Subject: Rotary evaporator for teaching laboratories

Hello,

We equip teaching and small research laboratories. They ask us for a benchtop rotary evaporator with a heated water bath, to strip ethanol, acetone and water from small samples. We expect to sell 1,500 a year.

It stands in a fume cupboard. Each place is 800 mm wide, 600 mm deep and 1,200 mm high, and the machine must stay inside that with the flask raised. One person carries it there empty, so 25 kg is the limit.

Customers keep their own 250 ml flasks and 500 ml receivers. All have 24/29 ground sockets with a bead 32 mm across and 5 mm long at the mouth. The flask should turn at any speed up to at least 130 rpm. Samples must not pick up anything from the machine.

The bath should go from 15 to 60 °C in 15 minutes and reach 85 °C. The hot water must be covered while the flask turns, with the flask in view. It must empty through a 9 mm hose within ten minutes, without anyone lifting it.

The operator raises the flask at least 120 mm with one hand. It must stay up if the power fails, and it must still be possible to raise it then. We also want at least 4 degrees of angle adjustment each way.

The laboratories supply vacuum down to 5 kPa, coolant at 50 litres an hour and no more than 0.5 bar, both through 8 mm hose, and 220 V from 10 A sockets. The machine must pass IEC 61010-1 and its part for heating equipment.

We can pay 900 euros ex works. The builder is a sheet-metal and machining shop with a glassblowing room. No single tool may cost over 30,000 euros, and assembly is by fitters with hand tools.

Regards,
Purchasing, laboratory equipment

**Design reasoning**

## What the cupboard and the glass demand

The glass train is tall and light; the bath is low and heavy. I allow 30 N for glass and liquid and 100 N for everything that rises with the flask.

Heating 3 litres by 45 K takes 3 × 4.19 × 45 = 566 kJ. At 1,000 W that is 9.4 minutes. With 100 W for the drives, the machine draws 1,100 / 220 = 5 A.

Vacuum puts 0.1 MPa on the glass. It also pushes the 20 mm rotating tube inward with 314 mm² × 0.1 = 31 N.

## Where the condenser and the bath go

| Question | Chosen | Rejected, and why |
|---|---|---|
| Condenser | upright, on a four-way bulb | in line with the shaft: its end lies 537 mm up-shaft from the pivot, so at 25° the machine is 537 × cos 25° + 363 = 850 mm wide |
| Raising the flask | screw and gear motor lift the head | spring-balanced slide: taking off 30 N of glass upsets the balance, so it needs a brake too |
| Shaft drive, 20:1 | worm and wheel | one belt stage: a 12 mm pulley needs a 240 mm partner |
| Gear housing | gravity die casting | pressure die casting: its tool threatens the 30,000 euro limit |

The bath stands on the right and the glass hangs on the left. At the shallowest angle the condenser's middle is about 150 mm outside the left feet: 3 kg × 0.15 = 0.45 kg m. The bath water alone gives 3 kg × 0.24 = 0.72 kg m the other way.

Controls and bath have separate steel cases, 127 and 268 mm wide. Foam closes the seam, and slots in the floor let spills out.

## Turning a glass tube under vacuum

The shaft lies 30° below level. A 24 V, 3,000 rpm motor drives a two-start worm and a 40-tooth wheel, giving 150 rpm. At an assumed 70 % efficiency the shaft has 0.13 × 20 × 0.7 = 1.8 N m. A pot on the panel sets the speed.

The wheel is keyed to a hollow hub in two 30 × 42 mm bearings. The vapour tube passes through the hub, gripped by a slotted acetal sleeve between two tapers. A bead in the sleeve sits in a waist of the tube and takes the 31 N.

Two lips run on the ground tube at π × 20 × 150 / 60 = 157 mm/s. The wetted one is PTFE and the one behind it is FKM. Elsewhere the sample meets only borosilicate, PTFE and FEP.

Joint grease would leave traces in the sample. The feed cock therefore has a PTFE plug, and five PTFE sleeves in the box go dry on the glass cones. They are 0.05 mm thick, which on a taper of 1 in 10 sets each joint 0.1 × 10 = 1 mm further out. The release nut takes that up at the flask. At the receiver the joint clip is 1 mm too short for it, as its forks fit the bare joint without play.

A hinged hoop catches the bead of the flask. The release nut draws it tight one way and pushes a stuck flask off the other way. A sprung pin locks the hub while the nuts are turned.

## Lifting, holding and tilting

The lead screw is 14 × 2 mm. Its lead angle is about 2.9°, below the 5.7° friction angle at a coefficient of 0.1, so it holds without power.

The head hangs up to 150 mm in front of the screw. With bush centres 42 mm apart, the guides see 100 × 150 / 42 = 357 N from front to rear. The glass hangs up to 194 mm to the left and adds 30 × 194 / 42 = 139 N sideways. Together they cost about 2 × 496 × 0.1 = 99 N of friction. Raising 199 N takes 199 × 6.35 × tan 8.6° = 191 N mm, or 0.19 N m; the gear motor gives 0.6. At 300 rpm the head rises 10 mm/s. A knob on top turns the screw by hand.

Solid stops are 145 mm apart. Each limit switch trips 2 mm earlier, which leaves 141 mm under power.

The carriage arm leaves the column through an 8 mm slot, too narrow for a finger. The arm ends in a slit eye round the head's pivot. The M8 pinch screw lies in a notch of the pivot and stops the tilt at 5° each way.

## Hot water that can run dry or spill

The pan is 204 × 174 × 104 mm. A cast 130 mm heating plate sits under its floor, at 1,000 W / 133 cm² = 7.5 W/cm². The flask cannot touch it, and the bulb of a 170 °C hand-reset cut-out lies in the plate itself. Cases, floor, pan, heater and power supply are each earthed.

A clear dome rests in the rim, notched for the shaft. Acetone attacks PC, so dome and knob are PMP. The two fascias are still PC and must change to PET, like the window. Acetone attacks ABS too, so bezel, keys, hand knob and speed knob must change to PA6. Glue hardly holds on PMP, so an M4 screw from inside the dome holds the knob.

With the dome off, the flask could turn over open hot water. A magnet in the dome's foot therefore works a sealed switch in the rim, about 8 mm away, and the board stops the drive motor once the dome is lifted. A 6 mm outlet leads through a ball valve to a fixed barb. The valve's knob is on the back, reached by a 250 mm spindle.

## Cold side

The coil has 24 turns of 48 mm mean diameter, about 3.6 m of tube with a 5 mm bore. At 50 l/h the water moves at 0.7 m/s, and I estimate a loss near 0.1 bar. Coolant returns up the middle, so both ports sit near the top, at the rear.

## Materials and processes at 1,500 a year

| Pieces | Material | Process | What it asks of the shape |
|---|---|---|---|
| Cases, column | steel DC01 | laser, fold, powder; case seams welded | one bend radius, corner reliefs |
| Pan | stainless 304, PTFE inside | drawn twice, pierced | 40 mm corners, 12 mm floor radius |
| Rim | bakelite | compression moulding | draft |
| Dome, its knob | clear PMP | injection moulding | even walls, draft |
| Carriage | aluminium 6063-T6 | extrusion, sawn and milled | one section |
| Column foot, cap | aluminium 6061-T6 | milling | round corners |
| Gear housing | aluminium A356 | gravity die casting, milled | 1° draft, stock on seats |
| Motor cover | aluminium 5052-H32 | spinning | round corner |
| Worm; wheel | 42CrMo4; CuSn12 | cut and nitrided; hobbed | run-out room |
| Hub, seal sleeve | stainless 303 | turning | thread reliefs |
| Clamping, release and union nuts, hoop | PA6-GF30 | injection moulding | unscrewing cores for the nuts |
| Adapter, cock plug | PTFE | turning | plain steps |
| Glassware | borosilicate 3.3 | lathe work, annealing, grinding | even walls, round shoulders |

Bought parts include both motors, bearings, bushes, guide rods, seals, heating plate, cut-out, probe, relay, power supply, switches, displays and drain valve. Buying these, and laser-cutting the sheet, keeps the tooling to moulds, one casting die, one extrusion die, the pan's draw tools, a spinning chuck and simple cutting dies. The dome needs one of the largest moulds, for a part over 230 mm long, and its price must be checked against the 30,000 euros.

## Order of assembly

1. Fit wheel, hub, bearings and lock pin in the housing; close it with ring and sleeve; add worm, motor, cover, bracket and pivot, then the vapour tube with its clamping sleeve and nuts.
2. Fit panel parts and board to the control case. Fit heater and valve to the pan, the pan to its case, then the rim with the dome switch, probe, cut-out and drain.
3. Join the cases. Build the lift on its foot, close the column and screw it to the control case.
4. Wire, the head's cable included, test the earths and close the floor.
5. Mount the head, then seals, the other glass, clamps and dome.

## Check against the brief

- **Space:** met, within 800 × 600 × 1,200 mm. About 685 mm wide over drain barb and feed cock at the shallowest angle, 500 mm deep with the cable loop, 1,085 mm high raised and at the steepest angle.
- **Mass:** estimated at 22 kg; to be weighed.
- **Customers' glass:** met at the flask, with a 24/29 cone and a hoop made for the 32 × 5 mm bead. At the receiver the clip holds only on a bare cone, so that half waits for the taller clip.
- **Speed:** met, 150 rpm against 130. Smoothness near standstill is to be tested.
- **Clean samples:** the wetted materials suit the solvents, and the cock and all joints but the receiver's need no grease. At the receiver it is missed: the clip doesn't fit a sleeved cone, and grease in its place can reach the sample. A clip 1 mm taller has to be worked out round the sleeved joint. Wear from the graphite-filled PTFE lip is to be tested.
- **Bath:** heating takes about 10.5 minutes with the plate included, before losses; to be tested. The range goes to 99 °C; the same test must show that the water reaches 85 °C.
- **Cover and view:** met while the flask runs in the water, but missed at the notch for the shaft, 64 to 70 mm wide, which the guard described below must close. With the dome off, the switch in the rim stops the drive motor; its reach is to be tested.
- **Draining:** about 5 minutes through the 6 mm hole; to be tested. The flat floor keeps a film of water.
- **Lift:** met once the dome is off, 141 mm against 120, self-holding. Raising by hand takes 60 turns for 120 mm and drives the gear motor backwards; its effort is to be tested.
- **Tilt:** 5° each way as drawn, against 4°. The spare degree is only 0.14 mm at the pivot's notch, so the tolerances of notch and screw hole have to be worked out to keep it.
- **Coolant:** about 0.1 bar of the 0.5 allowed; to be tested. The olives for coolant and vacuum are about 10 mm over their ridges, which suits 8 mm hose.
- **Vacuum:** the receiver's ball sees 0.1 × 52.5 / (2 × 2) = 1.3 MPa and the jacket 0.1 × 42.5 / 2 = 2.1 MPa. Shoulders, and leakage at 5 kPa, are to be tested.
- **IEC 61010, 220 V, 10 A:** 5 A drawn. Protection from moving parts is missed, as the turning hoop has no guard; approval to be tested.
- **Hand tools:** enough for the screws and snap fits; bushes, lift nut and top bearing are press fits, to be tried with a hand press.
- **900 euros and tool limit:** not costed; a priced parts list and tool quotes must come before release. Bought drives, folded sheet, the extruded carriage and the gravity casting serve them.

Weak spots still open:

- The dome must come off before a full lift. The raised flask's top reaches 354 mm above the bench and the dome's only about 282, so a flask raised under it would push it up. The board must block the raise button while the dome switch is closed, which is still to be programmed.
- At 25° the flask dips only some 12 mm into 3 litres, so the bath needs topping up.
- Lowest and steepest together, the turning hoop clears the rim by an estimated 8 mm. It can catch a finger, so a hinged guard on the gear housing must cover hoop and notch, and stop the drive motor when opened; its room at every angle has to be worked out.
- Acetone attacks the FKM lip if the PTFE one leaks, so a second PTFE seal has to take its place. The PMP dome resists acetone but is more brittle than PC.

The model that follows doesn't have the hoop's guard or the taller joint clip, and both hold up its release. It also shows the joints bare, without their PTFE sleeves. Next:

1. Try the dome switch, with the dome lifted and set down again.
2. Draw the guard with its switch and check it through tilt and lift.
3. Test PMP with acetone, hot steam and knocks before ordering the mould.
4. Draw the joint clip round a sleeved cone, and measure leakage with the joints dry.

design.py (build123d, millimetres) builds the pieces and their assembly, and ends with product, the parts list, where each made piece names the folder of its shop programs. Its other words: bodies: what moves as one, the first standing still; joins: how the copies of a body hold; joints: a tree, each at 0 in the pose drawn; stops: copies that meet at the end of a range; couples: gears, screws, belts and cables; followers: pushed along until they touch; springs: their two ends; cables: drawn only; order: each copy with the way it comes from, and how far; show: about six seconds of the product at work; bends: pressed aside as the other moves; carries: the load of its use; yearly: how many are made in a year; spec: the ratings, loads, sizes and flows of such a product; lead: screwed in along its way; fills: oil, gas, sand, potting or vacuum in a vessel, not drawn. Part 1 of 4:

FILE: design.py
"""Benchtop rotary evaporator: water bath, motor lift, worm-driven head and vertical coil condenser."""
from functools import cache
from itertools import pairwise
from math import acos, asin, atan2, copysign, cos, degrees, hypot, pi, radians, sin, tan

from build123d import *


def sind(a): return sin(radians(a))
def cosd(a): return cos(radians(a))
def tand(a): return tan(radians(a))
def polar(r, *angles): return [(r * cosd(a), r * sind(a)) for a in angles]
def corners(x, y): return [(-x, -y), (x, -y), (x, y), (-x, y)]


PITCH = {2: 0.4, 3: 0.5, 4: 0.7, 5: 0.8, 6: 1, 8: 1.25, 10: 1.5, 12: 1.75, 14: 2}  # metric coarse
CLEAR = {2: 2.4, 3: 3.4, 4: 4.5, 5: 5.5, 8: 9}
DRAFT, CLINCH_HOLE, SUNK_HEAD = 1, 5.4, 6.72

# Cases and floor
SHEET, BEND_R, SEAM, RELIEF = 1.5, 2, 0.2, 1.5
OUT_R = BEND_R + SHEET
FOOT_H, FLOOR_T, FLOOR_INSET = 10, 2, 3
CONTROL_W, BATH_W, DEPTH, TOP, LIP, SLOPE = 128, 268, 380, 166, 26, 15
BOTTOM, SETBACK = FOOT_H + FLOOR_T, (TOP - LIP) * tand(SLOPE)
RETURN, INNER_FLANGE, ST_PILOT = 20, 24, 2.7
CASE_GAP, CASE_GASKET_T, CASE_GASKET_HOLE = 1, 1.5, 5  # foam between the cases, squeezed by a third
FLOOR_SCREWS = [(x, y) for x in (20 - CONTROL_W, -20, 20, BATH_W - 20) for y in (13, DEPTH - 13)]
FEET = [(x, y) for x in (22 - CONTROL_W, BATH_W - 22) for y in (45, DEPTH - 45)]
TIE_SCREWS = [(y, TOP - 15) for y in (130, 230)]
SUPPLY_AT, RELAY_AT, EARTH_AT, CASE_EARTHS = (-64, 150), (-64, 262), (-108, 320), [(60, 45), (-40, 45)]
SUPPLY_HOLES, RELAY_HOLES, SUPPLY_RAISE = corners(38.5, 52.5), [(-23.8, 0), (23.8, 0)], 6
PANEL = Plane((0, 0, LIP), (1, 0, 0), (0, -cosd(SLOPE), sind(SLOPE)))
BACK = Plane((0, DEPTH, 0), (-1, 0, 0), (0, 1, 0))
INLET_AT, INLET_CUT, LEAD_AT, GLAND_HOLE, GLAND_THREAD = (94, 50), (27.5, 32), (40, 150), 12.5, (12, 1.5)
PASSES, GROMMET_D = [(320, 60), (320, 100)], 12  # mains and probe pass to the bath apart
SNAP_PLAY = 0.4  # round snap-in parts, before powder

# Control panel, in the plane of the slope
FOIL, FASCIA_V, FASCIA_H = 0.8, 73.5, 131
CONTROL_FASCIA_W, BATH_FASCIA_W = 113, 248
DISPLAY_AT, BEZEL, BEZEL_W, BEZEL_H, WINDOW, WINDOW_T = (-69.5, 94), 83, 3, 2.7, 80, 1.5
OPENING_AT, OPENING = (-66, 92), (52, 70)
ROWS = [(-67, 115), (-60, 98), (-67, 81)]
BIG_LED, SMALL_LED, LED_H = (37.6, 19, 14.2), (22.5, 14, 9.2), 8  # width, height, digit
KEYS, KEY, KEY_H, KEY_TRAVEL, KEY_PLAY = [(-77 + 14 * k, 63) for k in range(3)], (12, 8), 3.2, 0.3, 0.5
BUTTONS, BUTTON_D, BUTTON_TRAVEL = [(-17, 111), (-17, 77)], 12, 1.5
ROCKER_AT, ROCKER_CUT, ROCKER_PITCH, ROCKER_TIP = (-88, 30), (22, 28.5), 10.5, 8
POT_AT, POT_TURN, DIAL_R = (-40, 30), 300, 18
BOARD, BOARD_T, STANDOFF, STANDOFFS = (87, 82), 1.6, 8, corners(38.5, 36)
PLUGS = {"supply": (36, -26), "drive": (34.5, 6), "lift": (36, 26), "relay": (24, 36), "probe": (12, 36), "low": (-12, 36), "high": (-24, 36),
         "raise": (-36, 24), "lower": (-36, -16), "pot": (-35.5, -26), "dome": (0, 36)}
PLUG_PITCH = 2.5

# Bath
AXIS_Y = 165
BATH_AT = (BATH_W / 2, AXIS_Y)
RIM, RIM_H, BEAD_W, LEDGE_W, LEDGE_H = (256, 226, 58), 11, 9, 12, 5
RIM_SCREWS = [(x, side * (RIM[1] - BEAD_W) / 2) for x in (-60, 60) for side in (-1, 1)]
PAN, PAN_T, PAN_DEPTH, PAN_R, PAN_LIP_R, PAN_FLANGE = (204, 174, 40), 1, 104, 12, 4, 15
HEATER_D, HEATER_T, HEATER_STUDS, HEATER_POSTS, HEATER_EARTH = 130, 14, polar(48, 45, 135, 225, 315), [(-45, -12), (-45, 12)], (-20, 0)  # under the pan's floor
SENSOR_D, SENSOR_L, CUTOUT_AT, CUTOUT_BUSH, RESET_TRAVEL = 4, 65, (-150, 70), 10, 1.5  # the cut-out's bulb lies in the heater, its reset button in the back wall
PROBE_Z, PROBE_L, PROBE_HOLE, GASKET_T, GASKET_SQUEEZE = -80, 30, 8.5, 2, 0.4
PAN_EARTH_AT, DRAIN_AT = (-70, 50), (68, -47)
DRAIN_D, DRAIN_DROP, DRAIN_BORE, DRAIN_END = 28, 12.5, 6, 31
PIPE_D, PIPE_PITCH, PIPE_CORE, PIPE_L = 13.157, 1.337, 11.8, 9  # G1/4
VALVE_L, VALVE_BORE, VALVE_BALL, VALVE_STEM, SPINDLE_D, SPINDLE_L = 42, 8, 14, 30, 8, 250
DOME, DOME_H, DOME_WALL, DOME_FLANGE, DOME_FULL = (229, 199, 48), 112, 2.5, 3.5, 2.55
DOME_NOTCH, DOME_NOTCH_H = 64, 92
DOME_SWITCH_AT, DOME_SWITCH, DOME_SWITCH_TOP = (0, (RIM[1] - BEAD_W) / 2), (20, 5, 5), 7.5  # in the rim's bead, above the steel of the case
DOME_MAGNET_D, DOME_MAGNET_L, DOME_MAGNET_Y, DOME_MAGNET_Z = 3, 10, DOME[1] / 2 + 0.7, 1.6

# Column and lift
COLUMN_AT, COLUMN, COLUMN_TOP = (-CONTROL_W / 2, 315), 80, 470
BASE, BASE_T, BASE_PLUG, CAP, CAP_T, CAP_PLUG = 100, 5, 10, 83, 10, 12
PLUG = COLUMN - 2 * SHEET - 0.2
BASE_SCREWS, WIRE_AT = corners(45, 45), (-26, 26)
COVER_FLANGE, SLOT_W, SLOT_PLAY = 14, 8, 1  # the arm's slot is too narrow for a finger
SLOT_FROM = COVER_FLANGE - COLUMN / 2
SLOT_END = SLOT_FROM + SLOT_W
LOW_SCREW_Z, HIGH_SCREW_Z, COLUMN_SCREW_X = TOP + BASE_T + 5, COLUMN_TOP - 7, 33
GUIDE_D, GUIDES, GUIDE_SEAT, BUSH_D, BUSH_L = 12, [(-24, 0), (24, 0)], 8, 16, 20
GUIDE_FROM, GUIDE_TO = TOP + BASE_T + BASE_PLUG - GUIDE_SEAT, COLUMN_TOP - CAP_PLUG + GUIDE_SEAT
LIFT_DOWN, LIFT_UP, LEAD_D, LIFT_NUT_D, LIFT_MOTOR_HOLES = -17, 128, 14, 20, polar(14, 45, 135, 225, 315)
TOP_BEARING_Z, TOP_BEARING_W, TOP_SEAT, COUPLING_Z = COLUMN_TOP - 4, 8, 25.99, TOP + 6
KEEPER_Z, KEEPER_ROOM, KEEPERS = TOP_BEARING_Z + TOP_BEARING_W, 44, polar(16.2, 90, 210, 330)  # three screw heads hold the bearing down
CARRIAGE_Z, CARRIAGE_H, ARM_Y, ARM_T, ARM_RIGHT, JAW = 256, 62, -68, 24, 57, 24
PIVOT_D, SLIT, PINCH_AT, TILT_RANGE = 28, 6, 15.5, 5  # lowest and steepest together, the hoop clears the rim and a 1000 ml flask the pan
STOP_TUBE, STOP_TUBE_Z = (13, 18), TOP + BASE_T + BASE_PLUG  # it stands on the foot, as the collar lies under the cap
STRIKER_W, STRIKER_Y, STRIKER_H = 8, (17, 37), 32  # a fin on the carriage that meets the limit switches
LIMIT_X, LIMIT_HOLES, LIMIT_T, LIMIT_FREE = 2.5, (-4.75, 4.75), 6.4, 16.5
LIMIT_PRESS, LIMIT_TRAVEL = 3, 5  # each switch trips 2 before the solid stop, and has 2 to spare there
LIMIT_Z = (CARRIAGE_Z + LIFT_DOWN - LIMIT_FREE + LIMIT_PRESS, CARRIAGE_Z + STRIKER_H + LIFT_UP + LIMIT_FREE - LIMIT_PRESS)
HAND_KNOB_Z, HAND_KNOB_D, HAND_KNOB_H = COLUMN_TOP + CAP_T + 1, 80, 15

# Head: x runs along the shaft toward the flask, z along the motor
TILT, HEAD_X, HEAD_Z = 30, -69, 296
HEAD = Pos(HEAD_X, AXIS_Y, HEAD_Z) * Rot(0, TILT, 0)
SHAFT = HEAD * Rot(0, 90, 0)
MODULE, TEETH, STARTS, HELIX, FACE, BACKLASH = 1.25, 40, 2, 8, 10, 0.15
WHEEL_R, WORM_R = MODULE * TEETH / cosd(HELIX) / 2, MODULE * STARTS / sind(HELIX) / 2
CENTRES, LEAD, WORM_HALF, WORM_SET_Z = WHEEL_R + WORM_R, STARTS * pi * MODULE / cosd(HELIX), 12, 33
BODY_HALF, BODY_R, BODY_BACK, SPOT_X = 30, 37, 52, 28
CUP_Y, CUP_D, CUP_Z, CUP_FLOOR, CUP_TOP, SPIGOT_H, CUP_BORE = 20, 115, 42, 50, 63, 9, 104
COVER_H, COVER_T, COVER_SCREW_Z, COVER_SCREWS = 100, 1, 67.5, (-30, -150, 30, 150)
COVER_LEAD_Z, COVER_LEAD_TURN = 120, 60
MOTOR_PILOT, MOTOR_HOLES = 32, polar(31, 45, 135, 225, 315)
HUB_D, BEARING_D, BEARING_W, CHAMBER, SHOULDER_R, KEY_W, KEY_L = 30, 42, 7, 13, 17.2, 3, 16
BEARING_OUT = CHAMBER + BEARING_W
RING_D, RING_END, RING_HOLES, RING_TAPPED, END_FLOAT = 57, 37, polar(25, 60, 180, 300), 8, 0.25
FLANGE_D, FLANGE_X, SLEEVE_HOLES = 63, -26, polar(27, 60, 180, 300)  # the seal sleeve's flange lies flush in the housing
LOCK_D, LOCK_HOLE, LOCK_Z, LOCK_TURN, LOCK_TRAVEL = 4, 4.8, 33.5, 225, 3  # spindle lock
LOCK_SPRING, LOCK_KEEPER, LOCK_KEEPER_D = (0.5, 5.4, 8), (23.6, 2.5), 2  # its spring (wire, outside, fitted length) and keeper pin
PIVOT_HOLES, BRACKET_T = polar(24, 30, 150, 210, 330), 4
SLEEVE_END, ADAPTER_END, SEAL_D, SEAL_W, SEAL_END = -86, -124, 30, 7, -68
TUBE_D, HUB_END, HUB_THREAD, GRIP_END, NUT_END, RELEASE_THREAD, RELEASE_PITCH = 20, 72, 40, 75, 79, 36, 3
HOOP_AT, HOOP_PIN, HOOP_EYE, FLASK_AT = 95, 6, 6.3, 121

# Glass: ground joints to ISO 383 as wide end and length, taper 1 in 10
NS19, NS24, NS29 = (18.8, 26), (24, 29), (29.2, 32)
WALL, LIP_H = 2, 5
BULB_AT, BULB_R, BULB_TOP, BULB_LOW, BULB_SIDE = -180, 42.5, 94, -60, 95
BULB = Pos((HEAD * Pos(BULB_AT, 0, 0)).position)
RECEIVER_R, RECEIVER_DROP, FLASK_R, FLASK_DROP = 52.5, 92, 42.5, 104
CONDENSER = BULB * Pos(0, 0, BULB_TOP)
JACKET_R, JACKET_SEAM, JACKET_TOP = 42.5, 326, 413
COIL_D, COIL_R, COIL_PITCH, COIL_TURNS, COIL_Z, COIL_BEND, COIL_LEG = 7, 24, 10, 24, 302, 11, 23
RISER, RETURN_Z, RETURN_Y, PORT_Y = (-9, -COIL_BEND), 316, 30, 52  # coolant ports at the rear
COCK_AT, BARREL_CONE, BARREL_TAIL, PLUG_D, PLUG_HALF, PLUG_BORE = BULB_AT - BULB_SIDE - 22, 22, 17, 14.5, 16, 4
COCK = HEAD * Pos(COCK_AT, 0, 0)
TAIL_D, TAIL_BORE, ELBOW_R, ELBOW_LEG, TAIL_BEND, NOZZLE_H = 8, 5, 12, 4, 75, 28
FEED_FROM, FEED_L, FEED_D, FEED_BORE, DRIP_RING_AT = 56, 445, 7, 5, BULB_AT + 21  # the ring sheds distillate into the receiver
CLIP_Z, CLIP_W, CLIP_H, CLIP_T, CLIP_DEEP = BULB_LOW + 1.5, 54, 17, 1.6, 17

# Support rod
ROD_X, ROD_D, ROD_TOP, SOCKET_D, SOCKET_Z, SOCKET_H, SOCKET_FLAT = -163, 10, 774, 14, 340, 56, 6
SOCKET_HOLES, SOCKET_DEEP = (10, 36), 16
ROD_Y = AXIS_Y + BODY_BACK - SOCKET_FLAT
BOSS_D, BOSS_ENDS, BOSS_SPAN, STEM_D, STEM_L = 16, (-26, 12), 16, 6, 72
ROD_OFF = (ROD_X - BULB.position.X, ROD_Y - AXIS_Y)
STEM_TURN = degrees(atan2(ROD_OFF[1], ROD_OFF[0]) + asin(BOSS_SPAN / hypot(*ROD_OFF)))
NECK_Z, BAND_Z = 63, 324  # above the bulb's centre
BAND_T, BAND_H, BAND_ARC, EAR_END, EAR_HOLE, LINER_T, LINER_ARC = 2, 12, 150, 62, 56, 3, 145
BAND_R = JACKET_R + LINER_T * 2 / 3  # the ears close solid, with the foam squeezed by a third

LOW, HIGH = (Align.CENTER, Align.CENTER, Align.MIN), (Align.CENTER, Align.CENTER, Align.MAX)
CUT = Mode.SUBTRACT


# ---------------------------------------------------------------- features

def rounded(points):
    """Corners (x, y, radius) become arcs (x, y, mid x, mid y)."""
    out = []
    for k, point in enumerate(points):
        if len(point) != 3:
            out.append(tuple(point))
            continue
        p, r = Vector(*point[:2]), point[2]
        u, v = ((Vector(*points[j % len(points)][:2]) - p).normalized() for j in (k - 1, k + 1))
        half = acos(u.dot(v)) / 2
        a, m, b = p + u * (r / tan(half)), p + (u + v).normalized() * (r / sin(half) - r), p + v * (r / tan(half))
        if not out or hypot(a.X - out[-1][0], a.Y - out[-1][1]) > 1e-6:
            out.append((a.X, a.Y))
        out.append((b.X, b.Y, m.X, m.Y))
    return out


def outline(points):
    points = rounded(points)
    return Face(Wire([Edge.make_three_point_arc(a[:2], b[2:], b[:2]) if len(b) == 4 else Edge.make_line(a[:2], b[:2])
                      for a, b in pairwise(points + [points[0][:2]]) if hypot(a[0] - b[0], a[1] - b[1]) > 1e-6]))


def shifted(points, by):
    """The parallel line on the left."""
    ways = [(Vector(*b[:2]) - Vector(*a[:2])).normalized() for a, b in pairwise(points)]
    out = []
    for p, u, v in zip(points, ways[:1] + ways, ways + ways[-1:]):
        q = Vector(*p[:2]) + Vector(-(u + v).Y, (u + v).X) * (by / (1 + u.dot(v)))
        out.append((q.X, q.Y, *(r - by * copysign(1, u.cross(v).Z) for r in p[2:])))
    return out


def strip(points, t):
    return outline(points + shifted(points, t)[::-1])


def turned(profile):
    with BuildPart() as body:
        with BuildSketch(Plane.XZ):
            add(outline(profile))
        revolve(axis=Axis.Z)
    return body.part


def prism(face, plane, length, taper=0):
    with BuildPart() as body:
        with BuildSketch(plane):
            add(face)
        extrude(amount=length, dir=plane.z_dir, taper=taper)
    return body.part


def oblong(size, grow=0):
    w, h, r = size
    return outline([(x, y, r + grow) for x, y in corners(w / 2 + grow, h / 2 + grow)])


def ring(bore, d, z0, z1):
    return turned([(bore / 2, z0), (d / 2, z0), (d / 2, z1), (bore / 2, z1)])


def holes(plane, spots, d, depth):
    with Locations(plane), Locations(*spots):
        Cylinder(d / 2, depth, align=HIGH, mode=CUT)


def tapped(plane, spots, d, depth):
    holes(plane, spots, d, depth)
    holes(plane, spots, d - PITCH[d], depth + 3 * PITCH[d])


def cutout(plane, spots, size, depth):
    with Locations(plane), Locations(*spots):
        Box(*size, depth, align=HIGH, mode=CUT)


def ribs(r, z0, z1, size, groups, each, step, first=0):
    """Groups of flat-topped grip ribs that thin from z0 to z1."""
    angles = [first + 360 * g / groups + step * (k - (each - 1) / 2) for g in range(groups) for k in range(each)]
    rib = prism(outline(polar(size, *range(30, 360, 60))), Plane((r, 0, z0), (1, 0, 0), (0, 0, z1 - z0)), abs(z1 - z0), DRAFT)
    add([Rot(0, 0, a) * rib for a in angles])


def beside(at, spots):
    return [(at[0] + x, at[1] + y) for x, y in spots]


def facing(at, normal):
    return Plane(origin=at, z_dir=normal)


# ---------------------------------------------------------------- cases and panel

WRAP = [(DEPTH - RETURN, BOTTOM), (DEPTH, BOTTOM, OUT_R), (DEPTH, TOP, OUT_R), (SETBACK, TOP, OUT_R), (0, LIP, OUT_R), (0, BOTTOM, OUT_R), (RETURN, BOTTOM)]
CASE_GASKET = WRAP + [(RETURN, LIP), (SETBACK + 14, TOP - INNER_FLANGE, 5), (DEPTH - RETURN, TOP - INNER_FLANGE, 5)]


def case(width, right_low):
    """Top, slope and back in one strip, with a side folded down at each end."""
    inner = shifted(WRAP, SHEET + SEAM)  # seams and corner reliefs are welded shut and dressed; drawn as folded
    y0, y1, z1 = SETBACK + OUT_R + 1, DEPTH - OUT_R - 1, TOP - OUT_R - RELIEF
    with BuildPart() as shell:
        add(prism(strip(WRAP, SHEET), Plane.YZ, width))
        with Locations((0, DEPTH / 2, z1), (width, DEPTH / 2, z1)):
            Box(2 * OUT_R, DEPTH, 10, align=LOW, mode=CUT)
        for x, way, low in ((0, 1, BOTTOM), (width, -1, right_low)):
            add(prism(strip([(x + way * (OUT_R + 1), TOP), (x, TOP, OUT_R), (x, z1)], way * SHEET), Plane.XZ.offset(-y1), y1 - y0))
            with BuildSketch(Plane.YZ.offset(x)):
                add(outline(inner + [(RETURN + 1, inner[-1][1]), (RETURN + 1, BOTTOM), (DEPTH - RETURN - 1, BOTTOM), (DEPTH - RETURN - 1, inner[0][1])]))
                with Locations((DEPTH / 2, (low + z1) / 2)):
                    Rectangle(DEPTH, z1 - low, mode=Mode.INTERSECT)
            extrude(amount=SHEET, dir=(way, 0, 0))
    return shell.part


def panel_holes(depth, plane, rocker):
    cutout(plane, [OPENING_AT], OPENING, depth)
    cutout(plane, [ROCKER_AT], rocker, depth)
    holes(plane, BUTTONS, BUTTON_D + 0.2, depth)
    holes(plane, [POT_AT], 7.3, depth)


def make_control_case():
    top = Plane.XY.offset(TOP)
    with BuildPart() as body:
        add(Pos(-CONTROL_W, 0, 0) * case(CONTROL_W - CASE_GAP, TOP - INNER_FLANGE))
        panel_holes(SHEET, PANEL, [side + SNAP_PLAY for side in ROCKER_CUT])
        holes(PANEL, beside(POT_AT, [(7.8, 0)]), 3, SHEET)
        holes(PANEL, beside(DISPLAY_AT, STANDOFFS), 4.2, SHEET)
        holes(top, [COLUMN_AT], 40, SHEET)
        holes(top, beside(COLUMN_AT, BASE_SCREWS), CLINCH_HOLE, SHEET)
        holes(top, beside(COLUMN_AT, [WIRE_AT]), 16, SHEET)
        holes(Plane.YZ.offset(-CASE_GAP), TIE_SCREWS, 4, SHEET)
        holes(Plane.XY.offset(BOTTOM + SHEET), [p for p in FLOOR_SCREWS if p[0] < 0], ST_PILOT, SHEET)
        cutout(BACK, [INLET_AT], [side + SNAP_PLAY for side in INLET_CUT], SHEET)
        holes(BACK, [LEAD_AT], GLAND_HOLE, SHEET)
        holes(BACK, CASE_EARTHS[:1], 4, SHEET)
        with BuildSketch(BACK), Locations((78, 118)), GridLocations(0, 9, 1, 5):  # vents
            SlotOverall(56, 3)
        extrude(amount=-SHEET, mode=CUT)
    return body.part


def make_bath_case():
    top = Plane.XY.offset(TOP)
    with BuildPart() as body:
        add(case(BATH_W, BOTTOM))
        add(Pos(*BATH_AT) * prism(oblong(PAN, PAN_LIP_R), top, -SHEET), mode=CUT)
        holes(top, beside(BATH_AT, RIM_SCREWS), 3.2, SHEET)
        holes(top, beside(BATH_AT, [DOME_SWITCH_AT]), 6, SHEET)  # the dome switch's leads, sealed with the rim
        holes(Plane.YZ.offset(SHEET), TIE_SCREWS, ST_PILOT, SHEET)
        holes(Plane.YZ.offset(SHEET), PASSES, GROMMET_D, SHEET)
        holes(BACK, CASE_EARTHS[1:], 4, SHEET)
        holes(BACK, [CUTOUT_AT], CUTOUT_BUSH + 0.5, SHEET)
        holes(BACK, [SPINDLE_AT], GROMMET_D, SHEET)
        holes(Plane.YZ.offset(BATH_W), [(DRAIN.position.Y, DRAIN.position.Z)], 22, SHEET)
        holes(Plane.XY.offset(BOTTOM + SHEET), [p for p in FLOOR_SCREWS if p[0] > 0], ST_PILOT, SHEET)
    return body.part


def make_case_gasket():
    with BuildPart() as gasket:
        add(prism(outline(CASE_GASKET), Plane.XY, CASE_GASKET_T))
        holes(Plane.XY.offset(CASE_GASKET_T), TIE_SCREWS, CASE_GASKET_HOLE, CASE_GASKET_T)
    return gasket.part


def make_floor():
    top = Plane.XY.offset(BOTTOM)
    with BuildPart() as plate:
        with BuildSketch(top), Locations(((BATH_W - CONTROL_W) / 2, DEPTH / 2)):
            RectangleRounded(CONTROL_W + BATH_W - 1, DEPTH - 2 * FLOOR_INSET, 3)
        extrude(amount=-FLOOR_T)
        holes(top, FLOOR_SCREWS + [EARTH_AT], 4, FLOOR_T)
        holes(top, FEET + beside(RELAY_AT, RELAY_HOLES), CLINCH_HOLE, FLOOR_T)
        holes(top, beside(SUPPLY_AT, SUPPLY_HOLES), CLEAR[3], FLOOR_T)
        with BuildSketch(top), Locations((-CONTROL_W / 2, 55), BATH_AT), GridLocations(0, 9, 1, 4):  # air inlets and spill drains
            SlotOverall(56, 3)
        with BuildSketch(top), Locations((-3, DEPTH / 2)), GridLocations(0, 70, 1, 5):  # drains under the seam between the cases
            SlotOverall(56, 3, rotation=90)
        extrude(amount=-FLOOR_T, mode=CUT)
    return plate.part


TICKS = [(beside(POT_AT, polar(DIAL_R - 2, a))[0], beside(POT_AT, polar(DIAL_R + 1, a))[0]) for a in range(90 - POT_TURN // 2, 91 + POT_TURN // 2, 30)]


def make_control_fascia(ticks=True):
    face = Plane.XY.offset(FOIL)
    with BuildPart() as foil:
        with BuildSketch(), Locations((-CONTROL_W / 2, FASCIA_V)):
            RectangleRounded(CONTROL_FASCIA_W, FASCIA_H, 1)
        extrude(amount=FOIL)
        panel_holes(FOIL, face, (ROCKER_CUT[0] + 0.5, ROCKER_CUT[1] + 2))
        for a, b in TICKS * ticks:
            add(prism(strip(shifted([a, b], -0.1), 0.2), face, -0.3), mode=CUT)
    return foil.part


def make_bath_fascia():
    with BuildPart() as foil:
        with BuildSketch(), Locations((BATH_W / 2, FASCIA_V)):
            RectangleRounded(BATH_FASCIA_W, FASCIA_H, 1)
        extrude(amount=FOIL)
    return foil.part


def make_window():
    with BuildPart() as pane:
        with BuildSketch(), Locations(DISPLAY_AT):
            RectangleRounded(WINDOW, WINDOW, 1)
        extrude(amount=WINDOW_T)
        cutout(Plane.XY.offset(WINDOW_T), KEYS, (KEY[0] + 0.4, KEY[1] + 0.4), WINDOW_T)
    return pane.part


def make_bezel():
    with BuildPart() as frame:
        add(prism(oblong((BEZEL, BEZEL, 1.5)), Plane.XY, BEZEL_H, 3))
        add(prism(oblong((WINDOW + 0.4, WINDOW + 0.4, 0.5)), Plane.XY, WINDOW_T, 2), mode=CUT)
        add(prism(oblong((BEZEL - 2 * BEZEL_W, BEZEL - 2 * BEZEL_W, 0.5)), Plane.XY, BEZEL_H, 2), mode=CUT)
    return frame.part


KEY_RECESS = [(0, 0), (2.6, 0), (2.5, KEY_PLAY), (0, KEY_PLAY)]


def make_key():
    """It sits on its switch, with play under the window, which keeps it in."""
    with BuildPart() as cap:
        add(prism(oblong((*KEY, 1), 0.8), Plane.XY, FOIL, 2))
        add(prism(oblong((*KEY, 1)), Plane.XY.offset(FOIL), KEY_H + KEY_PLAY - FOIL, 2))
        add(turned(KEY_RECESS), mode=CUT)
    return cap.part


def make_board():
    with BuildPart() as board:
        Box(*BOARD, BOARD_T, align=LOW)
        holes(Plane.XY.offset(BOARD_T), STANDOFFS, 3.2, BOARD_T)
    return board.part


# ---------------------------------------------------------------- bath

def pan_form(grow):
    """The outside of the drawn pan, grown by `grow`, down from the flange's underside."""
    with BuildPart() as form:
        add(prism(oblong(PAN, grow), Plane.XY.offset(-grow), -PAN_DEPTH))
        fillet(form.edges().group_by(Axis.Z)[0], PAN_R + grow)
        add(prism(oblong(PAN, 2 * PAN_FLANGE), Plane.XY.offset(-grow), 20))
        fillet(form.faces().filter_by(Plane.XY).sort_by(Axis.Z)[1].inner_wires()[0].edges(), PAN_LIP_R - grow)
    return form.part


PAN_BACK = Plane((0, PAN[1] / 2, PROBE_Z), (-1, 0, 0), (0, 1, 0))


def make_pan():
    with BuildPart() as pan:
        add(pan_form(0))
        add(pan_form(-PAN_T), mode=CUT)
        add(prism(oblong(PAN, PAN_FLANGE), Plane.XY.offset(PAN_T), -2 * PAN_DEPTH), mode=Mode.INTERSECT)
        holes(PAN_BACK, [(0, 0)], PROBE_HOLE, PAN_T)
        holes(Plane.XY.offset(PAN_T - PAN_DEPTH), [DRAIN_AT], DRAIN_BORE, PAN_T)
    return pan.part


def make_rim():
    with BuildPart() as rim:
        add(prism(oblong(RIM), Plane.XY, RIM_H, 3))
        add(prism(oblong(RIM, -BEAD_W), Plane.XY.offset(LEDGE_H), RIM_H - LEDGE_H, -3), mode=CUT)
        fillet(rim.edges().group_by(Axis.Z)[-1], 3)
        add(prism(oblong(RIM, -BEAD_W - LEDGE_W), Plane.XY, LEDGE_H, 3), mode=CUT)
        add(prism(oblong(PAN, PAN_FLANGE + 0.5), Plane.XY, PAN_T, 3), mode=CUT)
        holes(facing((0, 0, 0), (0, 0, -1)), RIM_SCREWS, 2.55, 9)  # wide pilots, for thread-cutting screws in a thermoset
        add(Pos(*DOME_SWITCH_AT) * prism(oblong((*DOME_SWITCH[:2], 0.1), 0.4), Plane.XY, DOME_SWITCH_TOP, DRAFT), mode=CUT)
    return rim.part


DOME_LEVELS = (0, 0.2, 0.4, 0.55, 0.7, 0.8, 0.88, 0.94, 0.975, 0.993)


@cache
def dome_form(wall):
    """Rounded oblongs that shrink along a full ellipse, up to the flat under the knob."""
    with BuildPart() as form:
        for level in DOME_LEVELS:
            k = (1 - level ** DOME_FULL) ** (1 / DOME_FULL) * (1 - 0.03 * level)
            w, h = ((side - 2 * wall) * k for side in DOME[:2])
            with BuildSketch(Plane.XY.offset(level * (DOME_H - wall))):
                RectangleRounded(w, h, h * (DOME[2] / DOME[1] + 0.22 * level))
        loft()
    return form.part


def dome_notch():
    half = DOME_NOTCH / 2
    return prism(outline([(-half - 3, -1), (half + 3, -1), (half, DOME_NOTCH_H, 20), (-half, DOME_NOTCH_H, 20)]), Plane.YZ.offset(-40), -100)


def make_dome():
    with BuildPart() as dome:
        add(dome_form(0))
        add(prism(oblong(DOME, DOME_FLANGE), Plane.XY, DOME_WALL, 3))
        add(Pos(0, DOME_MAGNET_Y) * prism(oblong((DOME_MAGNET_L + 4, 5.4, 0.5)), Plane.XY, 5, 3))  # a lug for the switch's magnet
        add(dome_form(DOME_WALL), mode=CUT)
        add(dome_notch(), mode=CUT)
        add(Pos(0, DOME_MAGNET_Y) * block((DOME_MAGNET_L + 0.2, DOME_MAGNET_D - 0.05), 0, 2 * DOME_MAGNET_Z), mode=CUT)
        holes(Plane.XY.offset(DOME_H), [(0, 0)], CLEAR[4], 10)
    return dome.part


DOME_KNOB_CORE = [(0, 0), (11.5, 0), (11, 30, 2), (0, 30)]
DOME_KNOB_POST = [(0, 0), (4.5, 0), (5, 30.5), (0, 30.5)]  # takes the screw from inside the dome


def make_dome_knob():
    with BuildPart() as knob:
        add(turned([(0, 0), (17, 0), (17, 2), (14, 4, 3), (14, 27, 5), (21.5, 28, 1.2), (21.5, 31, 1.2), (0, 33.2)]))
        add(turned(DOME_KNOB_CORE), mode=CUT)
        add(turned(DOME_KNOB_POST))
        holes(facing((0, 0, 0), (0, 0, -1)), [(0, 0)], 4, 11)
        holes(facing((0, 0, 0), (0, 0, -1)), [(0, 0)], 4 - PITCH[4], 30)
    return knob.part


# Drain, along z from the hole in the pan: a welded outlet, a ball valve and a fixed barb. The valve's spindle runs to a knob on the back
DRAIN = Pos(*BATH_AT, TOP - PAN_DEPTH) * Pos(*DRAIN_AT, -DRAIN_DROP) * Rot(0, 90, 0)
VALVE = DRAIN * Pos(0, 0, DRAIN_END - PIPE_L + VALVE_L / 2)
SPINDLE, SPINDLE_AT = VALVE * Rot(-90, 0, 0), (-VALVE.position.X, VALVE.position.Z)
DRILL_RISE, DRAIN_TAPPED, DRAIN_FLOOR = tand(31), DRAIN_END - PIPE_L - 3, DRAIN_END - PIPE_L - 7
DRAIN_BODY = [(0, -9), (DRAIN_D / 2 - 0.5, -9), (DRAIN_D / 2, -8.5), (DRAIN_D / 2, DRAIN_END - 0.5), (DRAIN_D / 2 - 0.5, DRAIN_END), (PIPE_D / 2, DRAIN_END), (PIPE_D / 2, DRAIN_TAPPED),
              (PIPE_CORE / 2, DRAIN_TAPPED), (PIPE_CORE / 2, DRAIN_FLOOR), (VALVE_BORE / 2, DRAIN_FLOOR - (PIPE_CORE - VALVE_BORE) / 2 * DRILL_RISE), (VALVE_BORE / 2, -3.5), (0, -3.5 - VALVE_BORE / 2 * DRILL_RISE)]
SPINDLE_FLAT, SPINDLE_FLAT_L = 3, 14


def make_drain_body():
    with BuildPart() as body:
        add(turned(DRAIN_BODY))
        cutout(facing((-DRAIN_D, 0, 0), (-1, 0, 0)), [(0, 0)], (100, 100), DRAIN_D - DRAIN_DROP)
        holes(facing((-DRAIN_DROP, 0, 0), (-1, 0, 0)), [(0, 0)], DRAIN_BORE, DRAIN_DROP)
    return body.part


def make_drain_spindle():
    with BuildPart() as spindle:
        add(turned(bar(SPINDLE_D, 0, SPINDLE_L)))
        with Locations(*[(SPINDLE_FLAT + 2, 0, z) for z in (0, SPINDLE_L)]):
            Box(4, SPINDLE_D, 2 * SPINDLE_FLAT_L, mode=CUT)
    return spindle.part


# ---------------------------------------------------------------- column and lift, about the column's middle

HALF = COLUMN / 2
FRONT_SCREWS = [((x, -HALF, HIGH_SCREW_Z), (0, -1, 0)) for x in (-COLUMN_SCREW_X, COLUMN_SCREW_X)] + \
               [((s * HALF, COVER_FLANGE - HALF - 5, LOW_SCREW_Z), (s, 0, 0)) for s in (-1, 1)]
REAR_SCREWS = [((s * HALF, 14, z), (s, 0, 0)) for s in (-1, 1) for z in (LOW_SCREW_Z, HIGH_SCREW_Z)]
LIMIT_SCREWS = [(LIMIT_X + x, z) for z in LIMIT_Z for x in LIMIT_HOLES]


def channel(section, screws):
    with BuildPart() as body:
        add(prism(strip(section, SHEET), Plane.XY.offset(TOP + BASE_T), COLUMN_TOP - TOP - BASE_T))
        for at, way in screws:
            holes(facing(at, way), [(0, 0)], CLEAR[3], SHEET)
    return body.part


def make_column_front():
    return channel([(-HALF, COVER_FLANGE - HALF), (-HALF, -HALF, OUT_R), (HALF, -HALF, OUT_R), (HALF, COVER_FLANGE - HALF)], FRONT_SCREWS)


def make_column():
    with BuildPart() as body:
        add(channel([(HALF, SLOT_END), (HALF, HALF, OUT_R), (-HALF, HALF, OUT_R), (-HALF, COVER_FLANGE - HALF + 0.3)], REAR_SCREWS))
        holes(Plane.XZ.offset(SHEET - HALF), LIMIT_SCREWS, CLEAR[2], SHEET)
    return body.part


def plug_holes(z):
    """The column's screws at this height, where they enter the plug."""
    return [(tuple(Vector(at) - Vector(way) * (HALF - PLUG / 2)), way) for at, way in FRONT_SCREWS + REAR_SCREWS if at[2] == z]


def make_column_foot():
    top, high = Plane.XY.offset(TOP + BASE_T + BASE_PLUG), BASE_T + BASE_PLUG
    with BuildPart() as foot:
        add(prism(oblong((BASE, BASE, 3)), Plane.XY.offset(TOP), BASE_T))
        add(prism(oblong((PLUG, PLUG, 3)), top, -BASE_PLUG))
        holes(top, [(0, 0)], 22, high)
        holes(top, GUIDES, GUIDE_D, GUIDE_SEAT)
        holes(top, LIFT_MOTOR_HOLES, CLEAR[3], high)
        holes(top, [WIRE_AT], GLAND_THREAD[0], high)
        holes(top, BASE_SCREWS, CLEAR[4], high)
        for at, way in plug_holes(LOW_SCREW_Z):
            tapped(facing(at, way), [(0, 0)], 3, 6)
    return foot.part


def make_column_cap():
    top = Plane.XY.offset(COLUMN_TOP + CAP_T)
    with BuildPart() as cap:
        add(prism(oblong((CAP, CAP, 4)), top, -CAP_T))
        chamfer(cap.edges().group_by(Axis.Z)[-1], 1)
        add(prism(oblong((PLUG, PLUG, 3)), Plane.XY.offset(COLUMN_TOP), -CAP_PLUG))
        holes(top, [(0, 0)], TOP_SEAT, COLUMN_TOP + CAP_T - TOP_BEARING_Z)
        holes(top, [(0, 0)], 22, CAP_T + CAP_PLUG)
        holes(top, [(0, 0)], KEEPER_ROOM, COLUMN_TOP + CAP_T - KEEPER_Z)
        tapped(Plane.XY.offset(KEEPER_Z), KEEPERS, 4, 9.5)
        holes(Plane.XY.offset(GUIDE_TO), GUIDES, GUIDE_D, GUIDE_SEAT)
        for at, way in plug_holes(HIGH_SCREW_Z):
            tapped(facing(at, way), [(0, 0)], 3, 6)
    return cap.part


PIVOT_X = HEAD_X - COLUMN_AT[0]
WEB_Y = (SLOT_FROM + SLOT_PLAY, SLOT_END - SLOT_PLAY)
CARRIAGE = [(-36.5, 14, 3), (-36.5, -14, 3), (13, -14, 4), (24, WEB_Y[0], 4), (HALF + 3, WEB_Y[0], 2), (HALF + 3, ARM_Y + ARM_T, 3), (PIVOT_X - JAW, ARM_Y + ARM_T, 3),
            (PIVOT_X - JAW, ARM_Y, 3), (ARM_RIGHT, ARM_Y, 3), (ARM_RIGHT, WEB_Y[1], 6), (36.5, WEB_Y[1], 2), (36.5, 14, 3),
            (STRIKER_W / 2, 14, 2), (STRIKER_W / 2, STRIKER_Y[1], 1), (-STRIKER_W / 2, STRIKER_Y[1], 1), (-STRIKER_W / 2, 14, 2)]
PINCH = (ARM_Y + ARM_T / 2, HEAD_Z - PINCH_AT)


def make_carriage():
    """An extruded hook: it rides inside the column, leaves by the slot and holds the head in a slit eye."""
    top, front = Plane.XY.offset(CARRIAGE_Z + CARRIAGE_H), Plane.XZ.offset(-ARM_Y)
    with BuildPart() as body:
        add(prism(outline(CARRIAGE), top, -CARRIAGE_H))
        cutout(top, [(0, STRIKER_Y[1])], (2 * STRIKER_W, 2 * (STRIKER_Y[1] - STRIKER_Y[0])), CARRIAGE_H - STRIKER_H)
        holes(top, GUIDES, BUSH_D, CARRIAGE_H)
        holes(top, [(0, 0)], LIFT_NUT_D, CARRIAGE_H)
        holes(front, [(PIVOT_X, HEAD_Z)], PIVOT_D, ARM_T)
        cutout(front, [(PIVOT_X, (HEAD_Z + CARRIAGE_Z) / 2)], (SLIT, HEAD_Z - CARRIAGE_Z), ARM_T)
        holes(Plane.YZ.offset(ARM_RIGHT), [PINCH], CLEAR[8], ARM_RIGHT - PIVOT_X)
        holes(Plane.YZ.offset(PIVOT_X), [PINCH], 8, JAW)
    return body.part


def make_stop_tube():
    return ring(*STOP_TUBE, STOP_TUBE_Z, CARRIAGE_Z + LIFT_DOWN)


LEAD_FROM, LEAD_TO, LEAD_TOP = COUPLING_Z + 15, TOP_BEARING_Z, HAND_KNOB_Z + HAND_KNOB_H - 3
LEAD_THREAD, KNOB_STUB = (CARRIAGE_Z + LIFT_DOWN - 25, CARRIAGE_Z + LIFT_UP + 32), LEAD_TOP - 11
LEAD_SCREW = [(0, LEAD_FROM), (3.5, LEAD_FROM), (3.99, LEAD_FROM + 0.5), (3.99, LEAD_THREAD[0] - 8), (5.5, LEAD_THREAD[0] - 8), (5.5, LEAD_THREAD[0] - 1.5), (LEAD_D / 2, LEAD_THREAD[0]),
              (LEAD_D / 2, LEAD_TO), (5.003, LEAD_TO), (5.003, LEAD_TO + 6), (5, LEAD_TO + 7), (5, KNOB_STUB - 1), (4.04, KNOB_STUB), (4.04, LEAD_TOP - 0.5), (3.5, LEAD_TOP), (0, LEAD_TOP)]
LEAD_FLATS, FLAT_L = [(3, LEAD_FROM + 1), (3, KNOB_STUB + 1)], 11  # for coupling and knob
LIFT_NUT = [(LEAD_D / 2, -4), (12, -4), (12, 0), (LIFT_NUT_D / 2 + 0.02, 0), (LIFT_NUT_D / 2 + 0.02, 21), (LIFT_NUT_D / 2 - 0.4, 22), (LEAD_D / 2, 22)]


def make_lead_screw():
    with BuildPart() as screw:
        add(turned(LEAD_SCREW))
        with Locations(*[(x + 2, 0, z) for x, z in LEAD_FLATS]):
            Box(4, 10, FLAT_L, align=LOW, mode=CUT)
    return screw.part


def make_lift_nut():
    return turned(LIFT_NUT)


def make_hand_knob():
    r, h = HAND_KNOB_D / 2, HAND_KNOB_H
    with BuildPart() as knob:
        add(turned([(0, h), (r - 1, h, 2.5), (r - 0.6, 0), (r - 3.2, 0), (r - 3.6, h - 3, 1), (7.1, h - 3, 1), (6.95, 4), (0, 4)]))
        ribs(r - 1.1, 0, h - 3, 1.2, 8, 5, 4, 22.5)
        with BuildSketch(Plane.XY.offset(h - 3)):
            Circle(3.99)
            with Locations((LEAD_FLATS[1][0] + 2, 0)):
                Rectangle(4, 10, mode=CUT)
        extrude(amount=-h, taper=-0.5, mode=CUT)
    return knob.part


# ---------------------------------------------------------------- head

CUP = Pos(0, CUP_Y)
SPIGOT_R = CUP_D / 2 - COVER_T - 0.1
COVER_HOLES = [((x, CUP_Y + y, COVER_SCREW_Z), (x, y, 0)) for x, y in polar(CUP_D / 2, *COVER_SCREWS)]
RIGHT, LEFT = Plane.YZ.offset(SPOT_X), Plane((FLANGE_X, 0, 0), (0, -1, 0), (-1, 0, 0))
REAR = Plane((0, BODY_BACK, 0), (-1, 0, 0), (0, 1, 0))
PAD_TOP, STOCK = 39, 1.5


def drafted(section, half, top, low):
    """A section across the shaft, between two cheeks that close in downward."""
    with BuildPart() as body:
        add(prism(outline(section), Plane.YZ.offset(-half), 2 * half))
        narrow = half - (top - low) * tand(DRAFT)
        add(prism(outline([(-narrow, low), (narrow, low), (half, top), (-half, top)]), Plane.XZ.offset(-100), 200), mode=Mode.INTERSECT)
    return body.part


@cache
def housing_casting():
    lean, floor, top = 80 * tand(DRAFT), CUP_FLOOR + STOCK, CUP_TOP + SPIGOT_H
    with BuildPart() as casting:
        add(drafted([(-BODY_R - lean / 2, CUP_Z), (lean / 2 - BODY_R, -BODY_R, BODY_R - 2), (BODY_BACK + 1.2, -BODY_R, 12), (BODY_BACK + 1.2 + lean, CUP_Z)], BODY_HALF, CUP_Z, -BODY_R))
        fillet([e for e in casting.edges() if abs(e.center().X) > 1 and e.center().Z < CUP_Z - 1], 4)
        add(CUP * turned([(0, CUP_Z), (CUP_D / 2 + 0.5, CUP_Z), (CUP_D / 2, top), (CUP_BORE / 2 + 0.5, top), (CUP_BORE / 2, floor, 1), (0, floor)]))
        with BuildPart(mode=CUT) as chamber:
            add(drafted([(-27.3 - lean, floor), (-27.3, -30, 25), (47, -30, 8), (47 + lean, floor)], CHAMBER + lean, floor, -30))
            fillet([e for e in chamber.edges() if abs(e.center().X) > 1 and e.center().Z < floor - 1], 2)
    return casting.part


def make_housing():
    floor = Plane.XY.offset(CUP_FLOOR)
    with BuildPart() as body:
        add(housing_casting())
        holes(floor.offset(5), [(0, CENTRES)], 74, 5)
        holes(floor, [(0, CENTRES)], MOTOR_PILOT, 3)
        holes(floor, beside((0, CENTRES), MOTOR_HOLES[:2]), 4, CUP_FLOOR - CUP_Z)
        tapped(floor, beside((0, CENTRES), MOTOR_HOLES[2:]), 4, 8)
        add(CUP * ring(2 * SPIGOT_R, CUP_D + 4, CUP_TOP, CUP_TOP + SPIGOT_H), mode=CUT)
        holes(RIGHT.offset(5), [(0, 0)], RING_D + 1, 5)
        holes(RIGHT, [(0, 0)], BEARING_D, SPOT_X + BODY_HALF)
        tapped(RIGHT, [(y, -x) for x, y in RING_HOLES], 3, RING_TAPPED)
        holes(LEFT.offset(5), [(0, 0)], FLANGE_D + 1, 5)
        tapped(LEFT, [(y, -x) for x, y in SLEEVE_HOLES], 3, RING_TAPPED)
        cutout(REAR.offset(5), [(0, PAD_TOP - 50)], (80, 100), 5)
        tapped(REAR, PIVOT_HOLES, 5, 13)
        for at, way in COVER_HOLES:
            holes(facing(at, way), [(0, 0)], 3, 7)
    return body.part


COVER_INSIDE = [(0, 0), (CUP_D / 2 - COVER_T, 0, 3), (CUP_D / 2 - COVER_T, COVER_H - COVER_T)]
COVER = Pos(0, CUP_Y, CUP_TOP + COVER_H - COVER_T) * Rot(0, 180, 0)
COVER_DRILLED = [((-x, y, CUP_TOP + COVER_H - COVER_T - z), d) for z, d, turns in ((COVER_SCREW_Z, CLEAR[3], COVER_SCREWS), (COVER_LEAD_Z, GLAND_HOLE, [COVER_LEAD_TURN])) for x, y in polar(CUP_D / 2, *turns)]


def make_motor_cover():
    with BuildPart() as cover:
        add(turned(COVER_INSIDE + shifted(COVER_INSIDE, -COVER_T)[::-1]))
        for at, d in COVER_DRILLED:
            holes(facing(at, (*at[:2], 0)), [(0, 0)], d, 3)
    return cover.part


WORM_TIP, WORM_ROOT, WORM_TOP = WORM_R + MODULE, WORM_R - 1.25 * MODULE, CUP_FLOOR - 6
WORM_BORE, WORM_GAP, WORM_NECK, WORM_EDGE = 21, LEAD / STARTS / 2 + BACKLASH, WORM_ROOT - 0.3, 3
WORM = [(0, -WORM_HALF), (WORM_NECK, -WORM_HALF), (WORM_TIP, WORM_EDGE - WORM_HALF), (WORM_TIP, WORM_HALF - WORM_EDGE), (WORM_NECK, WORM_HALF), (WORM_NECK, WORM_HALF + 8),
        (9, WORM_HALF + 8), (9, WORM_TOP), (4, WORM_TOP), (4, WORM_TOP - WORM_BORE), (0, WORM_TOP - WORM_BORE)]


def make_worm():
    """Two starts, right hand, 20 degree flanks; nitrided, and run in grease."""
    flank = [(r, WORM_GAP / 2 + (r - WORM_R) * tand(20)) for r in (WORM_ROOT, WORM_TIP + 0.3)]
    with BuildPart() as groove:
        with BuildSketch(Plane.XZ):
            add(outline([(r, -z) for r, z in flank] + flank[::-1]))
        sweep(path=Edge.make_helix(LEAD, LEAD, WORM_R), is_frenet=True)
    with BuildPart() as worm:
        add(turned(WORM[:5] + [(0, WORM_HALF)]))
        for k in range(-6, 4):
            add(Pos(0, 0, k * LEAD / STARTS) * groove.part, mode=CUT)
        add(turned([(0, WORM_HALF)] + WORM[4:]))
        holes(facing((9, 0, WORM_SET_Z), (1, 0, 0)), [(0, 0)], 4, 9)
    return worm.part


WHEEL_TIP, KEYWAY, KEYWAY_W = WHEEL_R + MODULE, HUB_D / 2 + 1.4, KEY_W + 0.04
WHEEL = [(HUB_D / 2, -CHAMBER), (SHOULDER_R, -CHAMBER), (SHOULDER_R, 1 - CHAMBER), (19, 1 - CHAMBER), (19, -FACE / 2), (WHEEL_TIP, -FACE / 2)]
WHEEL += [(r, -z) for r, z in WHEEL[::-1]]


def make_wheel():
    """Involute teeth, right-hand helix."""
    angle = atan2(tand(20), cosd(HELIX))
    base, root, twist = WHEEL_R * cos(angle), WHEEL_R - 1.25 * MODULE, degrees(FACE * tand(HELIX) / WHEEL_R)

    def flank(r, side, turn):
        a = acos(min(1, base / r))
        return polar(r, turn - twist / 2 + side * degrees(pi / 2 / TEETH + tan(angle) - angle - tan(a) + a))[0]

    points = []
    for turn in (360 * k / TEETH for k in range(TEETH)):
        points += [flank(root, -1, turn), flank(WHEEL_TIP, -1, turn) + flank(WHEEL_R, -1, turn), flank(WHEEL_TIP, 1, turn), flank(root, 1, turn) + flank(WHEEL_R, 1, turn)]
    with BuildPart() as wheel:
        add(Solid.extrude_linear_with_rotation(Pos(0, 0, -FACE / 2) * outline(points), (0, 0, 0), (0, 0, FACE), twist))
        add(turned(WHEEL[:4] + WHEEL[-4:]))
        holes(Plane.XY.offset(CHAMBER), [(0, 0)], HUB_D, 2 * CHAMBER)
        cutout(Plane.XY.offset(CHAMBER), [(KEYWAY / 2, 0)], (KEYWAY, KEYWAY_W), 2 * CHAMBER)
    return wheel.part


HUB_START, CIRCLIP_R, CIRCLIP_W, KEY_DEEP, HUB_BORE = -25, 14.3, 1.6, 1.8, 11.6
TAPER_IN, TAPER_OUT, TAPER = 25, 69, tand(20)
HUB = [(10.4, HUB_START), (HUB_D / 2 - 0.5, HUB_START), (HUB_D / 2, HUB_START + 1), (HUB_D / 2, -BEARING_OUT - CIRCLIP_W), (CIRCLIP_R, -BEARING_OUT - CIRCLIP_W), (CIRCLIP_R, -BEARING_OUT),
       (HUB_D / 2, -BEARING_OUT), (HUB_D / 2, BEARING_OUT), (SHOULDER_R, BEARING_OUT), (SHOULDER_R, 55), (HUB_THREAD / 2, 58), (HUB_THREAD / 2, HUB_END - 1.3), (HUB_THREAD / 2 - 1.3, HUB_END),
       (HUB_BORE + (HUB_END - TAPER_OUT) * TAPER, HUB_END), (HUB_BORE, TAPER_OUT), (HUB_BORE, TAPER_IN), (10.4, TAPER_IN - (HUB_BORE - 10.4) / TAPER)]
GRIP_R, GRIP_SLOTS, GRIP_SLOT_W = HUB_BORE - 0.15, (20, 30), 2
GRIP_START, WAIST_R = TAPER_IN - (HUB_BORE - 10.8) / TAPER, TUBE_D / 2 - 0.5  # a bead in the sleeve's tip lies in a waist of the vapour tube

GRIP = [(WAIST_R + 0.05, GRIP_START), (10.8, GRIP_START), (GRIP_R, TAPER_IN - 0.15 / TAPER), (GRIP_R, TAPER_OUT - 0.15 / TAPER), (HUB_BORE + (HUB_END + 1 - TAPER_OUT) * TAPER, HUB_END + 1),
        (HUB_BORE + (HUB_END + 1 - TAPER_OUT) * TAPER, GRIP_END), (TUBE_D / 2 - 0.02, GRIP_END), (TUBE_D / 2 - 0.02, GRIP_START + 4), (WAIST_R + 0.05, GRIP_START + 2)]
RING_BORE, SPIGOT = SHOULDER_R + 0.3, BEARING_D / 2 - 0.02
RING = [(19.25, BEARING_OUT + END_FLOAT), (SPIGOT - 0.4, BEARING_OUT + END_FLOAT), (SPIGOT, BEARING_OUT + 1), (SPIGOT, SPOT_X), (RING_D / 2, SPOT_X),
        (RING_D / 2, RING_END - 0.5), (RING_D / 2 - 0.5, RING_END), (RING_BORE, RING_END), (RING_BORE, BEARING_OUT + 3), (19.25, BEARING_OUT + 3)]
LOCK_TIP, LOCK_HEAD, LOCK_CATCH = SHOULDER_R + 0.6, RING_D / 2 + LOCK_SPRING[2], ((LOCK_KEEPER_D / 2) ** 2 - (LOCK_KEEPER[1] - LOCK_D / 2) ** 2) ** 0.5
LOCK_WAIST = (LOCK_KEEPER[0] - LOCK_CATCH, LOCK_KEEPER[0] + LOCK_CATCH + LOCK_TRAVEL, 1.4)  # from, to, radius
LOCK_PIN = [(0, LOCK_TIP), (LOCK_D / 2 - 0.3, LOCK_TIP), (LOCK_D / 2, LOCK_TIP + 0.3), (LOCK_D / 2, LOCK_WAIST[0]), (LOCK_WAIST[2], LOCK_WAIST[0]), (LOCK_WAIST[2], LOCK_WAIST[1]),
            (LOCK_D / 2, LOCK_WAIST[1]), (LOCK_D / 2, LOCK_HEAD), (3.2, LOCK_HEAD), (3.2, LOCK_HEAD + 3.5), (2.7, LOCK_HEAD + 4), (0, LOCK_HEAD + 4)]
LOCK, LOCK_KEEPER_AT = Rot(0, 0, LOCK_TURN) * Pos(0, 0, LOCK_Z) * Rot(0, 90, 0), Rot(0, 0, LOCK_TURN) * Pos(*LOCK_KEEPER, RING_END)
UNION_FROM, UNION_TO, UNION_R = SLEEVE_END - 7, SLEEVE_END + 15, 29.5
SLEEVE_RIB = (SEAL_END + 0.5, SEAL_END + 3.5)  # it keeps the seals in the adapter
SLEEVE_RELIEF = (UNION_TO + 1, UNION_TO + 4, BEARING_D / 2 - 1.1)  # from, to, radius: the union nut has 4 of take-up on the adapter's flange
